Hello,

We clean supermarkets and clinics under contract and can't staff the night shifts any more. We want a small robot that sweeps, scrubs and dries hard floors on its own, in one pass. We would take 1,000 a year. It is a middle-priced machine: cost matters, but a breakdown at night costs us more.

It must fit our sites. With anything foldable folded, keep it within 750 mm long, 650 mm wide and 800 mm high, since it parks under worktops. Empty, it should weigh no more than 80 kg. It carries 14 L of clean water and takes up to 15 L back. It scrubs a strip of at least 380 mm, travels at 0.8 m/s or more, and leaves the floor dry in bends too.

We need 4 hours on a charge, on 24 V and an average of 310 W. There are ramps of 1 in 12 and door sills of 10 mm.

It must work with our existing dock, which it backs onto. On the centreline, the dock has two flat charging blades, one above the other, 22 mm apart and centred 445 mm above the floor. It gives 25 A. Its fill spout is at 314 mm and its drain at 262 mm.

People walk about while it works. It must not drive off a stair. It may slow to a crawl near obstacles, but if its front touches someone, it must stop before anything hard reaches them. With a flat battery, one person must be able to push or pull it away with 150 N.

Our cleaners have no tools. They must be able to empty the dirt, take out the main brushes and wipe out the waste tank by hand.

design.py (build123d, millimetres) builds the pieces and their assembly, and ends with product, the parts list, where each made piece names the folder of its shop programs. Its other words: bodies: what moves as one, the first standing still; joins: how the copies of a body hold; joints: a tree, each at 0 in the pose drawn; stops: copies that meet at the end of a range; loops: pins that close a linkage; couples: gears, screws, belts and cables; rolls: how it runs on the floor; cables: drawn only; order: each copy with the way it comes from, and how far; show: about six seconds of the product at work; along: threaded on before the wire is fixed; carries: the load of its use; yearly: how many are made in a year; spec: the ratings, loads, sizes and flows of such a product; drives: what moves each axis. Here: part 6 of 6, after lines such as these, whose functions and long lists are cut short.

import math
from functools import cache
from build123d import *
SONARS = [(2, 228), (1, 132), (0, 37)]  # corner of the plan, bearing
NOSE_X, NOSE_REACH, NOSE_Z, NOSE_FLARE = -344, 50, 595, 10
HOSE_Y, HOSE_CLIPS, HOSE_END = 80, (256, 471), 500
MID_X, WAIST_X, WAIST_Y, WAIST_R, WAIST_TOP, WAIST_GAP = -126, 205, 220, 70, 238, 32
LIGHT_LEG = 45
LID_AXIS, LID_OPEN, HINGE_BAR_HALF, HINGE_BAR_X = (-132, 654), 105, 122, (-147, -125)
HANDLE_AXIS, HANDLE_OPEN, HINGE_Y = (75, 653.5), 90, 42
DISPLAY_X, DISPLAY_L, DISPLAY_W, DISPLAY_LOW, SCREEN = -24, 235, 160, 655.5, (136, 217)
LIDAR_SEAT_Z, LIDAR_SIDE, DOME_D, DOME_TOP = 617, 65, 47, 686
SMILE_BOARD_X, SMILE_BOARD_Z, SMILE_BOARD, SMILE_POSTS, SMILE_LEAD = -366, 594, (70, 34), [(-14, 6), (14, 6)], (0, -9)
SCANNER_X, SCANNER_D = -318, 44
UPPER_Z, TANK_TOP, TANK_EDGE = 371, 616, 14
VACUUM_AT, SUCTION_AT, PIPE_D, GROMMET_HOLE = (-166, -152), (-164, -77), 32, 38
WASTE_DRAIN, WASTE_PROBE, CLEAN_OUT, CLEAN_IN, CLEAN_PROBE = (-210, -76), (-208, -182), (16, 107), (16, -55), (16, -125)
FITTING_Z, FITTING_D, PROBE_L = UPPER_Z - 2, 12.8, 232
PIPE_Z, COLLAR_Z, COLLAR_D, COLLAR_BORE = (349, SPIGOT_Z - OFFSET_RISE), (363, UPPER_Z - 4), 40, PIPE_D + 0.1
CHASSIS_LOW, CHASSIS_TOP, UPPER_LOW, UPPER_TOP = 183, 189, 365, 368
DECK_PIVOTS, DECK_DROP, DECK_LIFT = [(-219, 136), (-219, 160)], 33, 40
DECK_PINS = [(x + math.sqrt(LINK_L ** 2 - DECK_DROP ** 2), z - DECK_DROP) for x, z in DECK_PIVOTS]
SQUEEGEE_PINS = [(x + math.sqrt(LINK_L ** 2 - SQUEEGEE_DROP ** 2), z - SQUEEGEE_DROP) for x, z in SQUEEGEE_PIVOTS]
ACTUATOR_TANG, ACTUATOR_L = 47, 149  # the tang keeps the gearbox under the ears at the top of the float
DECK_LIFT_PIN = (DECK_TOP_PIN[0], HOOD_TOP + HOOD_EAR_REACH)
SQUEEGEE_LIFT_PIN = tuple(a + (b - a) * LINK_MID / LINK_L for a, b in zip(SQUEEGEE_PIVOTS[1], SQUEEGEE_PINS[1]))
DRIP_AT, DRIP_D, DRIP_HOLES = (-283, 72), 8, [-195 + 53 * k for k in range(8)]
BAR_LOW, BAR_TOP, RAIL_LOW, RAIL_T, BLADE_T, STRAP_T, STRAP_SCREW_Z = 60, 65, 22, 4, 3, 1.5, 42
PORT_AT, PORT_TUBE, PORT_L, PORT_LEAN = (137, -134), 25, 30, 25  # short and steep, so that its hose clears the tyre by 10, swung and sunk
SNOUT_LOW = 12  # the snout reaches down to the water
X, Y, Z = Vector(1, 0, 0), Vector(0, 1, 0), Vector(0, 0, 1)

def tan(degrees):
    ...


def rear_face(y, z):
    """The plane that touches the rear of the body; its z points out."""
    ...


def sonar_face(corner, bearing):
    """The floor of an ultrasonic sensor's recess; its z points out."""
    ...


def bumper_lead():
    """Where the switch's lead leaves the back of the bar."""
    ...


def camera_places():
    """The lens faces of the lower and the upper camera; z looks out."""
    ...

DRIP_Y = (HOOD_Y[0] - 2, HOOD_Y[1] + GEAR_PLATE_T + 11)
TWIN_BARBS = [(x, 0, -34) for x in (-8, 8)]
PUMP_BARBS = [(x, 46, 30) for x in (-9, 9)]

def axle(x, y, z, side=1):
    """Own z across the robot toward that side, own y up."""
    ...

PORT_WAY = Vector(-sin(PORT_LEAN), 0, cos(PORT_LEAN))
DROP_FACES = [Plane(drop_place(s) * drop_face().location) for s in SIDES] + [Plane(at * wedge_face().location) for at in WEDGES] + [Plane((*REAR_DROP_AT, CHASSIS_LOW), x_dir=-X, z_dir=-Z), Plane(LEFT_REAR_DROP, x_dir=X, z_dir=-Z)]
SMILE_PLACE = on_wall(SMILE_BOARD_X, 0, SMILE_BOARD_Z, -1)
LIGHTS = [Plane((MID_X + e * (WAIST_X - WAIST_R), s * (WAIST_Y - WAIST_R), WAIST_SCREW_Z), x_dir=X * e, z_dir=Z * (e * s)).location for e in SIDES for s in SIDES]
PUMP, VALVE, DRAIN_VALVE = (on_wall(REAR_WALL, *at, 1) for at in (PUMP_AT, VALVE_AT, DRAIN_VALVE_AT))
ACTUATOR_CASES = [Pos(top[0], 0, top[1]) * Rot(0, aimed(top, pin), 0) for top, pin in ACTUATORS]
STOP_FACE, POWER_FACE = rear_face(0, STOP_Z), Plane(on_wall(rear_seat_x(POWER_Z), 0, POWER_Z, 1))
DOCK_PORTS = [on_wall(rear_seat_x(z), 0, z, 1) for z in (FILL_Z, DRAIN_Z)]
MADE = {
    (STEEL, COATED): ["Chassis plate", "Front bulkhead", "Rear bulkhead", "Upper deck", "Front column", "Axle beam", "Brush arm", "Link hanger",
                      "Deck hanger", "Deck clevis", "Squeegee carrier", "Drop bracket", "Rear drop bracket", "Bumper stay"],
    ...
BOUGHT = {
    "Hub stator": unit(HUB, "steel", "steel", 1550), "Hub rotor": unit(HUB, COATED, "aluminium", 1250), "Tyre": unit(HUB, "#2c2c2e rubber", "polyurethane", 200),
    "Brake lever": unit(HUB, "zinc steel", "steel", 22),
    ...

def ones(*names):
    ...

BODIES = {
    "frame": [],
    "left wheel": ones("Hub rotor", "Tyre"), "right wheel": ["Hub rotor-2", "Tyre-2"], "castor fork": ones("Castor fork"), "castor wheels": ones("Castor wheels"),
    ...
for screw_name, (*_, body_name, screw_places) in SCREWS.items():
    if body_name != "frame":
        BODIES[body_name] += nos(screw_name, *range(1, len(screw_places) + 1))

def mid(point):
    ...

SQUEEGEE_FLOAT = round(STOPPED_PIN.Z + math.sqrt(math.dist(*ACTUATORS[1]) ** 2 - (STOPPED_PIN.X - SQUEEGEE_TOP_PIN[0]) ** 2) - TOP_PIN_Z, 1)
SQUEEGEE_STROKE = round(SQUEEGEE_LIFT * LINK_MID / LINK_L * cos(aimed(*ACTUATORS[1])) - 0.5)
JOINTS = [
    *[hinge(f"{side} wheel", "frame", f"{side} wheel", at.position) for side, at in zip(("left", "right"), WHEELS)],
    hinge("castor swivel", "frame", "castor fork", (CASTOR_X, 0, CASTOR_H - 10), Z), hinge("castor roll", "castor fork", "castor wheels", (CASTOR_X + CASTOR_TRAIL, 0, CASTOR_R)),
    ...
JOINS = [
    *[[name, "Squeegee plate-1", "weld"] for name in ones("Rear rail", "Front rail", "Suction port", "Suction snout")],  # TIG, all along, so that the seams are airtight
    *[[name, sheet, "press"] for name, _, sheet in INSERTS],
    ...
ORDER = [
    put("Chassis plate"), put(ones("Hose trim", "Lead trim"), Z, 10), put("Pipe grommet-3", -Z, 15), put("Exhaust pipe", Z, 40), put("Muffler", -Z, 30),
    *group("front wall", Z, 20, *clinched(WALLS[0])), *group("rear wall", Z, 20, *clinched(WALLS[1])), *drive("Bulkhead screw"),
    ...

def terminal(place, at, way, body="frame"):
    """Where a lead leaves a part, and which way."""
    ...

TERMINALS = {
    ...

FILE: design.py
    **{f"{name} actuator": terminal(at, (0, -40.5, -ACTUATOR_TANG - 45), -Y, f"{name} actuator") for name, at in zip(("deck", "squeegee"), ACTUATOR_CASES)},
    "pump motor": terminal(PUMP, (-16, -20, 28), -X), "water coil": terminal(VALVE, (0, 0, 52), Z), "drain coil": terminal(DRAIN_VALVE, (0, 0, 52), Z),
    "waste probe": terminal(Pos(*WASTE_PROBE, FITTING_Z), (0, 0, -18), -Z), "clean probe": terminal(Pos(*CLEAN_PROBE, FITTING_Z), (0, 0, -18), -Z),
    **{f"sonar {n} {name}": terminal(sonar_face(*at).location, (x, 0, -16), -Z) for n, at in enumerate(SONARS, 1) for name, x in (("in", -6), ("out", 6))},
    **{f"light {n} {name}": terminal(at, (WAIST_R + 3, -LIGHT_LEG, z), -Y) for n, at in enumerate(LIGHTS, 1) for name, z in (("in", 3), ("out", -3))},
    **{name: terminal(face.location, (8, 0, 9), X) for name, face in zip(("left drop", "right drop", "left lookout", "right lookout", "rear drop", "left rear drop"), DROP_FACES)},
    "rear drop out": terminal(DROP_FACES[4].location, (-8, 0, 9), -X),
    "bumper": terminal(bumper_lead().location, (3, 0, 0), X), "smile": terminal(SMILE_PLACE, (*SMILE_LEAD, 0), -Z), "stop": terminal(STOP_FACE.location, (0, -7.5, -22), -Y),
    "lidar": terminal(Pos(NOSE_X, 0, LIDAR_SEAT_Z), (19, LIDAR_SIDE / 2, 12), Y), "scanner": terminal(Pos(SCANNER_X, 0, CHASSIS_TOP), (0, SCANNER_D / 2, 5), Y),
    **{f"{name} camera": terminal(face.location, (s * 45, 0, -8), X * s) for name, face, s in zip(("lower", "upper"), camera_places(), (-1, 1))},
    "display": terminal(Pos(DISPLAY_X, 0, DISPLAY_LOW), (DISPLAY_W / 2 - 14, 10, 0), Vector(-3, 0, -1).normalized(), "handle"),
    "suction pipe": terminal(Pos(*SUCTION_AT, PIPE_Z[0]), (0, 0, 0), -Z), "suction port": terminal(Pos(*PORT_AT, BAR_TOP), PORT_WAY * PORT_L, PORT_WAY, "squeegee"),
    **{f"clean {name}": terminal(Pos(*at, FITTING_Z), (0, 0, -24), -Z) for name, at in (("out", CLEAN_OUT), ("in", CLEAN_IN))},
    **{f"waste to {name}": terminal(Pos(*WASTE_DRAIN, UPPER_Z), at, -Z) for name, at in zip(("hose", "valve"), TWIN_BARBS)},
    "pump in": terminal(PUMP, PUMP_BARBS[0], Y), "pump out": terminal(PUMP, PUMP_BARBS[1], Y), "valve in": terminal(VALVE, (0, 24, 15), Y), "valve out": terminal(VALVE, (0, -24, 15), -Y),
    "drain in": terminal(DRAIN_VALVE, (0, -24, 15), -Y), "drain out": terminal(DRAIN_VALVE, (0, 24, 15), Y),
    "fill port": terminal(DOCK_PORTS[0], (-10, 0, -21), -X), "drain port": terminal(DOCK_PORTS[1], (-10, 0, -21), -X),
    "drip elbow": terminal(axle(DRIP_AT[0], DRIP_Y[1] - 10, DRIP_AT[1]), (0, 20, 13.5), Y, "deck"), "drain plug": terminal(rear_face(HOSE_Y, HOSE_END).location, (0, 10, 11), -Y),
}
BEND = 3.3  # diameters


def lead(d, finish, start, *corners, end):
    """Straight runs and round bends. start and end: a terminal and how far the lead runs straight from it; a corner may name the body that it is tied to."""
    (first, a, a_way), (last, b, b_way) = TERMINALS[start[0]], TERMINALS[end[0]]
    bends = [(first, a + a_way * start[1])] * (start[1] > 0) + [(at[3] if at[3:] else "frame", Vector(at[:3])) for at in corners] + [(last, b + b_way * end[1])] * (end[1] > 0)
    line = [a] + [at for _, at in bends] + [b]
    points = [(first, a, a_way)]
    for (body, at), before, after in zip(bends, line, line[2:]):
        come, go = (at - before).normalized(), (after - at).normalized()
        angle = come.get_angle(go)
        if angle > 1:
            arc = Edge.make_tangent_arc(at - come * (BEND * d * tan(angle / 2)), come, at + go * (BEND * d * tan(angle / 2)))
            steps = math.ceil(angle / 31)
            points += [(body, arc @ (k / steps), arc % (k / steps)) for k in range(steps + 1)]
    points.append((last, b, -b_way))
    return {"d": d, "finish": finish, "through": [[body, [round(v, 2) for v in at], [round(v, 4) for v in way]] for body, at, way in points]}


# Ear clamps hold the hoses on their barbs and ties hold the leads to the frame; neither is drawn
RED, DARK, GREY, TUBE = "red rubber", "black rubber", "grey rubber", "#7fb2e6 plastic"
CABLES = [
    # Supply
    lead(5, RED, ("battery plus", 155), end=("fuse in", 58)),
    lead(5, DARK, ("battery minus", 174), (-280, 131, 306), end=("contactor minus", 9)),
    lead(5, RED, ("fuse out", 24), end=("contactor plus", 12)),
    lead(7, DARK, ("charge contacts", 67), (31, -58, 323), (-59, -113, 286), (-167, -98, 244), (-236, -68, 230), (-325, -25, 239), (-324, 79, 280), end=("fuse charge", 20)),
    lead(4, DARK, ("fuse return", 54), end=("contactor return", 41)),
    lead(2, GREY, ("power button 1", 8), (79, 43, 551), (86, 61, 555), (67, 85, 614), (41, 85, 623), (-116, 131, 633), (-190, 160, 636), (-250, 165, 635), (-309, 133, 617), (-332, 129, 535), (-344, 149, 415), (-345, 159, 365), (-300, 181, 328), end=("battery enable 1", 139)),
    lead(2, GREY, ("power button 2", 11), (63, 14, 583), (59, 57, 634), (-107, 124, 632), (-201, 164, 630), (-253, 160, 626), (-310, 129, 616), (-325, 124, 543), (-338, 152, 412), (-334, 178, 369), (-319, 187, 356), end=("battery enable 2", 166)),
    lead(5, RED, ("contactor out plus", 14), end=("block plus", 15)),
    lead(5, DARK, ("contactor out minus", 11), (-315, 103, 274), end=("block minus", 14)),
    lead(4, DARK, ("fuse board", 11), (-295, 112, 319), (-292, -9, 327), end=("board live", 7)),
    lead(4, DARK, ("contactor auxiliary", 7), (-294, 12, 264), (-296, -36, 294), end=("board switched", 6)),
    lead(7, DARK, ("block driver", 39), end=("driver power", 16)),
    lead(6, DARK, ("block blower", 17), (-323, 79, 265), (-308, -55, 251), (-257, -151, 233), end=("blower power", 3)),
    lead(6, DARK, ("block rollers", 26), (-320, 112, 264), (-326, -8, 239), (-303, -54, 206), (-293, -64, 181), (-290, 34, 132, "deck"), end=("rollers power", 10)),
    # Drives
    lead(6, DARK, ("left hub", 13), (-46, -56, 59), (-73, -73, 155), (-110, -77, 192), (-167, -74, 207), (-291, -51, 222), (-309, 32, 236), (-305, 69, 240), end=("driver left wheel", 14)),
    lead(6, DARK, ("right hub", 10), (-48, 13, 66), (-71, -60, 161), (-109, -92, 203), (-167, -103, 214), (-232, -101, 222), (-305, -33, 262), (-309, 74, 246), end=("driver right wheel", 11)),
    lead(3, DARK, ("left brake", 10), (-47, -76, 67), (-81, -93, 170), (-123, -88, 197), (-202, -66, 206), (-297, -38, 219), (-309, 0, 235), end=("driver left brake", 33)),
    lead(3, DARK, ("right brake", 7), (-46, 42, 67), (-77, -59, 155), (-105, -82, 199), (-171, -93, 210), (-242, -82, 226), (-308, -25, 252), (-277, 40, 267), (-270, 64, 268), end=("driver right brake", 10)),
    lead(3, GREY, ("board blower", 12), (-248, -145, 229), end=("blower speed", 3)),
    lead(3, GREY, ("board rollers", 8), (-283, -59, 187), (-291, -46, 164), (-293, -11, 139), (-277, 49, 113, "deck"), end=("rollers speed", 6)),
    lead(4, DARK, ("board side brush", 9), (-287, -68, 202), (-300, -62, 178), (-307, 28, 171), (-318, 172, 163), (-332, 217, 164), end=("brush motor", 15)),
    lead(4, DARK, ("board deck lift", 5), (-267, -75, 258), (-276, -76, 251), end=("deck actuator", 9)),
    lead(4, DARK, ("board squeegee lift", 18), (-248, -72, 226), (-202, -74, 224), (-51, -81, 225), (-26, -79, 229), end=("squeegee actuator", 9)),
    lead(3, DARK, ("board pump", 15), (-245, -91, 233), (-169, -87, 231), (-39, -79, 230), (-2, -42, 227), end=("pump motor", 15)),
    lead(3, DARK, ("board water valve", 8), (-255, -98, 237), (-158, -95, 221), (-40, -82, 221), (-11, -57, 230), (4, -10, 238), (46, 147, 262), end=("water coil", 9)),
    lead(3, DARK, ("board drain valve", 21), (-241, -130, 234), (-208, -130, 216), (-167, -135, 205), (-138, -142, 207), (-15, -175, 224), (35, -175, 261), end=("drain coil", 17)),
    lead(3, DARK, ("board coil", 7), (-271, -80, 299), (-295, -28, 257), end=("contactor coil", 4)),
    lead(3, DARK, ("contactor coil tap", 12), end=("driver quick stop", 39)),
    # Sensors, lights and controls
    lead(4, DARK, ("board stop", 22), (-337, -75, 335), (-357, -41, 340), (-352, -24, 369), (-344, -57, 450), (-328, -86, 549), (-313, -111, 623), (-258, -161, 632), (-177, -180, 630), (-109, -114, 633), (69, -61, 635), (77, -44, 615), end=("stop", 28)),
    lead(4, GREY, ("board computer", 9), (-266, -63, 322), (-295, 3, 309), end=("computer board", 11)),
    lead(3, GREY, ("battery bus", 122), (-285, 181, 332), end=("computer battery", 8)),
    lead(3, GREY, ("computer driver", 15), end=("driver computer", 12)),
    lead(4, GREY, ("computer lidar", 8), (-337, 35, 362), (-341, 44, 400), (-341, 60, 467), (-335, 66, 549), end=("lidar", 11)),
    lead(4, GREY, ("computer lower camera", 5), (-332, 35, 356), (-334, 34, 369), (-329, 54, 433), end=("lower camera", 17)),
    lead(4, GREY, ("computer upper camera", 6), (-337, 39, 356), (-342, 4, 388), (-338, -59, 460), end=("upper camera", 14)),
    lead(3, GREY, ("computer scanner", 38), (-319, 54, 218), end=("scanner", 6)),
    lead(3, GREY, ("computer display", 7), (-344, 36, 362), (-342, 50, 407), (-336, 67, 474), (-329, 87, 542), (-314, 134, 616), (-251, 164, 627), (-187, 167, 628), (-112, 82, 625), (20, 72, 637), (59, 63, 635), (73, 31, 627), (67, 3, 628), (65, -1, 654), (45, -8, 648, "handle"), (20, -11, 648, "handle"), (19, 12, 652, "handle"), end=("display", 9)),
    lead(2, GREY, ("computer speaker 1", 11), (-301, -10, 264), end=("speaker 1", 8)),
    lead(2, GREY, ("computer speaker 2", 8), (-298, 1, 269), end=("speaker 2", 5)),
    lead(3, GREY, ("board smile", 6), (-335, -36, 361), (-333, -42, 408), (-327, -54, 501), (-327, -54, 509), (-354, -4, 579), end=("smile", 5)),
    lead(3, GREY, ("board waste probe", 38), (-272, -126, 272), (-247, -149, 224), (-227, -156, 225), (-224, -163, 246), (-218, -181, 325), end=("waste probe", 3)),
    lead(3, GREY, ("board clean probe", 12), (-253, -123, 235), (-168, -116, 228), (-96, -112, 245), (-84, -112, 250), (-50, -115, 278), end=("clean probe", 5)),
    lead(3, GREY, ("board left sonar", 3), end=("sonar 1 in", 6)),
    lead(3, GREY, ("board right sonars", 8), (-293, -52, 273), (-323, 149, 255), end=("sonar 2 out", 4)),
    lead(3, GREY, ("sonar 2 in", 15), (-219, 192, 210), (-184, 198, 198), (-35, 196, 211), (34, 183, 236), end=("sonar 3 in", 8)),
    lead(3, GREY, ("board left drop", 8), (-264, -123, 238), (-280, -99, 206), (-300, -81, 179), (-390, -82, 119), (-390, -99, 92), end=("left drop", 4)),
    lead(3, GREY, ("board right drop", 7), (-268, -101, 233), (-293, -68, 180), (-304, -38, 168), (-317, 47, 142), (-380, 77, 112), (-391, 86, 105), end=("right drop", 5)),
    lead(3, GREY, ("board left lookout", 20), (-325, -135, 285), end=("left lookout", 14)),
    lead(3, GREY, ("board right lookout", 31), (-332, -37, 296), (-355, 100, 284), end=("right lookout", 8)),
    lead(3, GREY, ("board rear drop", 11), (-271, -137, 218), (-164, -112, 200), (-88, -94, 187), (-77, -53, 176), (-54, 70, 174), end=("rear drop", 21)),
    lead(3, GREY, ("rear drop out", 14), (92, -73, 172), (89, -73, 88), end=("left rear drop", 11)),
    lead(2, GREY, ("left lever", 11), (-45, -66, 66), (-71, -92, 150), (-107, -105, 189), (-145, -113, 200), (-272, -139, 233), end=("board left lever", 36)),
    lead(2, GREY, ("right lever", 3), (-43, 34, 60), (-63, -54, 148), (-91, -91, 187), (-183, -110, 210), (-283, -132, 236), end=("board right lever", 38)),
    lead(3, GREY, ("board bumper", 7), (-262, -119, 246), (-301, -85, 178), (-343, -77, 136), end=("bumper", 5)),
    lead(3, DARK, ("board left lights", 5), (-285, -124, 235), (-321, -81, 211), end=("light 1 in", 14)),
    lead(3, DARK, ("light 1 out", 14), (-318, -79, 204), (-182, -80, 205), (-126, -80, 205), (-13, -81, 205), (12, -81, 205), (65, -81, 204), end=("light 3 in", 15)),
    lead(3, DARK, ("board right lights", 7), (-308, -44, 247), (-340, 51, 223), (-341, 77, 213), end=("light 2 in", 3)),
    lead(3, DARK, ("light 2 out", 19), (-309, 90, 213), (-298, 124, 215), (-276, 169, 216), (-223, 201, 214), (-16, 198, 215), (17, 155, 211), (55, 93, 211), end=("light 4 in", 18)),
    # Air and water
    lead(30, DARK, ("suction pipe", 81), (4, -106, 224), (70, -132, 160), end=("suction port", 15)),  # a corrugated hose: it stretches by a tenth as the squeegee swings and floats
    lead(8, TUBE, ("clean out", 3), end=("pump in", 3)),
    lead(8, TUBE, ("pump out", 28), end=("valve in", 29)),
    lead(8, TUBE, ("valve out", 31), (-46, 213, 206), (-205, 206, 207), (-278, 169, 210), (-296, 173, 181), (-284, 231, 129, "deck"), end=("drip elbow", 12)),
    lead(8, TUBE, ("fill port", 19), end=("clean in", 25)),
    lead(14, DARK, ("waste to valve", 17), (-143, -90, 247), (-46, -145, 206), end=("drain in", 28)),
    lead(14, DARK, ("drain out", 37), (35, -132, 359), (79, -71, 293), end=("drain port", 15)),
    lead(14, DARK, ("waste to hose", 71), (5, -69, 207), (5, 82, 203), (122, 81, 206), (118, 81, 289), end=("drain plug", 22)),
]

HANGING = {"deck float.slide": 0, "squeegee float.slide": 0}
LOWERED = HANGING | {"deck lift": 0, "squeegee lift": 0}

product = {
    "name": "Autonomous scrubber-dryer robot",
    "yearly": 1000,
    "pieces": {name: {"folder": name.lower().replace(" ", "_"), "material": material, "finish": finish} for (material, finish), names in MADE.items() for name in names} | BOUGHT,
    "bodies": BODIES,
    "joins": JOINS,
    "joints": JOINTS,
    "stops": [{"joint": "squeegee float.slide", "at": SQUEEGEE_FLOAT, "between": ["Link yoke-4", "Link pin-9"]}],
    "loops": [{"between": between, "at": mid(at), "axis": [0, 1, 0]} for between, at in (
        (["deck upper link", "deck"], DECK_PINS[1]), (["deck rod", "deck"], DECK_LIFT_PIN),
        (["squeegee upper link", "carrier"], SQUEEGEE_PINS[1]), (["squeegee rod", "squeegee upper link"], SQUEEGEE_LIFT_PIN))],
    "couples": [{"follows": "counter shaft", "drive": "motor shaft", "ratio": -1, "between": ["Spur gear-1", "Spur gear-2"]},
                {"follows": "rear roller", "drive": "motor shaft", "between": ["Pulley-4", "Pulley-2"], "belt": "Belt-2"},
                {"follows": "front roller", "drive": "counter shaft", "between": ["Pulley-3", "Pulley-1"], "belt": "Belt-1"}],
    "drives": [*[{"joint": f"{side} wheel", "by": [f"Hub stator-{n}", f"Hub rotor-{n}"], "rated": 6, "peak": 12, "speed": 900, "brake": True} for n, side in ((1, "left"), (2, "right"))],
               {"joint": "motor shaft", "by": ones("Roller motor", "Roller motor shaft"), "rated": 3.5, "peak": 7, "speed": 1560},
               {"joint": "side brush", "by": ones("Brush motor", "Brush motor shaft"), "rated": 1, "peak": 2, "speed": 660},
               *[{"joint": f"{name} lift", "by": [f"Actuator case-{n}", f"Actuator rod-{n}"], "rated": 300, "peak": 450, "speed": 10, "brake": True} for n, name in ((1, "deck"), (2, "squeegee"))]],
    "rolls": {"along": [-1, 0, 0], "wheels": [["left wheel", "Tyre-1"], ["right wheel", "Tyre-2"], ["castor roll", "Castor wheels-1"]]},
    # Rails
    #   battery   24 V, 52 Ah pack, 29.2 V at the end of a charge; 50 A main fuse, leads of 10 mm2; the fuses lie just inside the battery door
    #             the dock charges it with 25 A through the contact block, whose diode keeps the contacts dead
    #             the on-off button closes the pack's enable input; a lead of several cores is drawn as one
    #   switched  24 V, 45 A, behind the two-pole contactor, to the fuse block: wheel driver 2 x 6.3 A, 2 x 15 A peak, and brakes 2 x 0.33 A (30 A fuse, 4 mm2),
    #             blower 10.4 A (15 A fuse, 1.5 mm2), roller motor 5 A (10 A fuse, 1.5 mm2)
    #   board     24 V, 10 A fuse beside the main fuse, 1 mm2; it feeds VM and +24V
    #   VM        24 V, 5 A self-resetting fuse on the control board, through the contactor's auxiliary contact: lifts 2 x 2 A, side brush 0.9 A, pump 0.4 A, valves 0.4 A, waist lights 0.35 A
    #   +24V      24 V, 4 A self-resetting fuse on the control board, not switched: computer 1.1 A, lidar 0.3 A, contactor coil 0.13 A, smile 0.02 A
    #   +5V, +3V3 5 V 1 A converter and 3.3 V regulator on the control board: sonars, drop sensors, level probes, gate buffer, controller, the lifts' potentiometers
    #   USB       5 V, 3 A from the computer: two cameras, scanner, display
    # Loads and inputs, each with the terminal at which its lead above starts
    #   hub motors, with Hall sensors and encoders   wheel driver                                             left hub, right hub
    #   spring brakes, on when their coils are dead  the wheel driver's two brake outputs                     left brake, right brake
    #   roller motor and blower, own drivers         fuse block for power, control board for speed           block rollers, block blower, board rollers, board blower
    #   lift actuators, side brush                   a DRV8871 bridge each, limited to 2 A                    board deck lift, board squeegee lift, board side brush
    #   pump, valves, lights, smile                  a low-side MOSFET each                                   board pump, water valve, drain valve, left and right lights, smile
    #   quick stop, 24 V 5 mA                        the wheel driver's input, wired across the contactor's coil   contactor coil tap
    #                                                once it is dead, the driver brakes both motors at peak current and cuts its brake outputs; the coil's diode holds the contactor in until the brakes bite
    #   stop button                                  one contact breaks the contactor's coil, which cuts all drives and lets the brakes fall in; the other is read   board stop, board coil
    #   brake release levers                         a contact each, in series with the contactor's coil: no drive runs with a brake let off   left lever, right lever
    #   bumper                                       8k2 at its end; pressed, shorted or cut, two comparators break the contactor's coil and the quick stop   board bumper
    #   drop sensors, sonars, level probes           inputs of the control board                              board left, right and rear drop, left and right lookout, left sonar, right sonars, clean and waste probe
    #   lidar, scanner, cameras, display, speaker    computer                                                 computer lidar, scanner, lower and upper camera, display, speaker
    #   battery's protection board, wheel driver and control board talk to the computer over CAN             battery bus, computer driver, board computer
    "cables": CABLES,
    "order": ORDER,
    "show": [{"move": HANGING | {"deck lift": DECK_LIFT, "squeegee lift": SQUEEGEE_STROKE}, "seconds": 0.8}, {"light": True, "seconds": 0.2},
             {"move": LOWERED | {"motor shaft": 360, "side brush": 180}, "seconds": 0.8},
             {"move": LOWERED | {"roll": 700, "motor shaft": 2520, "side brush": 1260}, "seconds": 2.6, "steady": True},
             {"move": {"lid": LID_OPEN, "handle": HANDLE_OPEN}, "seconds": 1}, {"move": {"lid": 0, "handle": 0}, "seconds": 0.8}],
    "carries": [{"on": ["Waste tank-1"], "newtons": 150}, {"on": ["Clean tank-1"], "newtons": 140}],
    "spec": {"size": [620, 550, 700], "grams": 70000, "volts": 24, "watts": 310, "run_hours": 4,
             "flows": [{"of": "water", "bar": 1, "in": [DRIP_AT[0], DRIP_Y[1] + 3.5, DRIP_AT[1] + 18], "out": [DRIP_AT[0], DRIP_HOLES[0], DRIP_AT[1] - 3.5], "bore": 1},
                       {"of": "air", "bar": 0.16, "in": [*PORT_AT, SNOUT_LOW + 1], "out": list(Vector(*PORT_AT, BAR_TOP) + PORT_WAY * (PORT_L - 2)), "bore": 16}]},
}
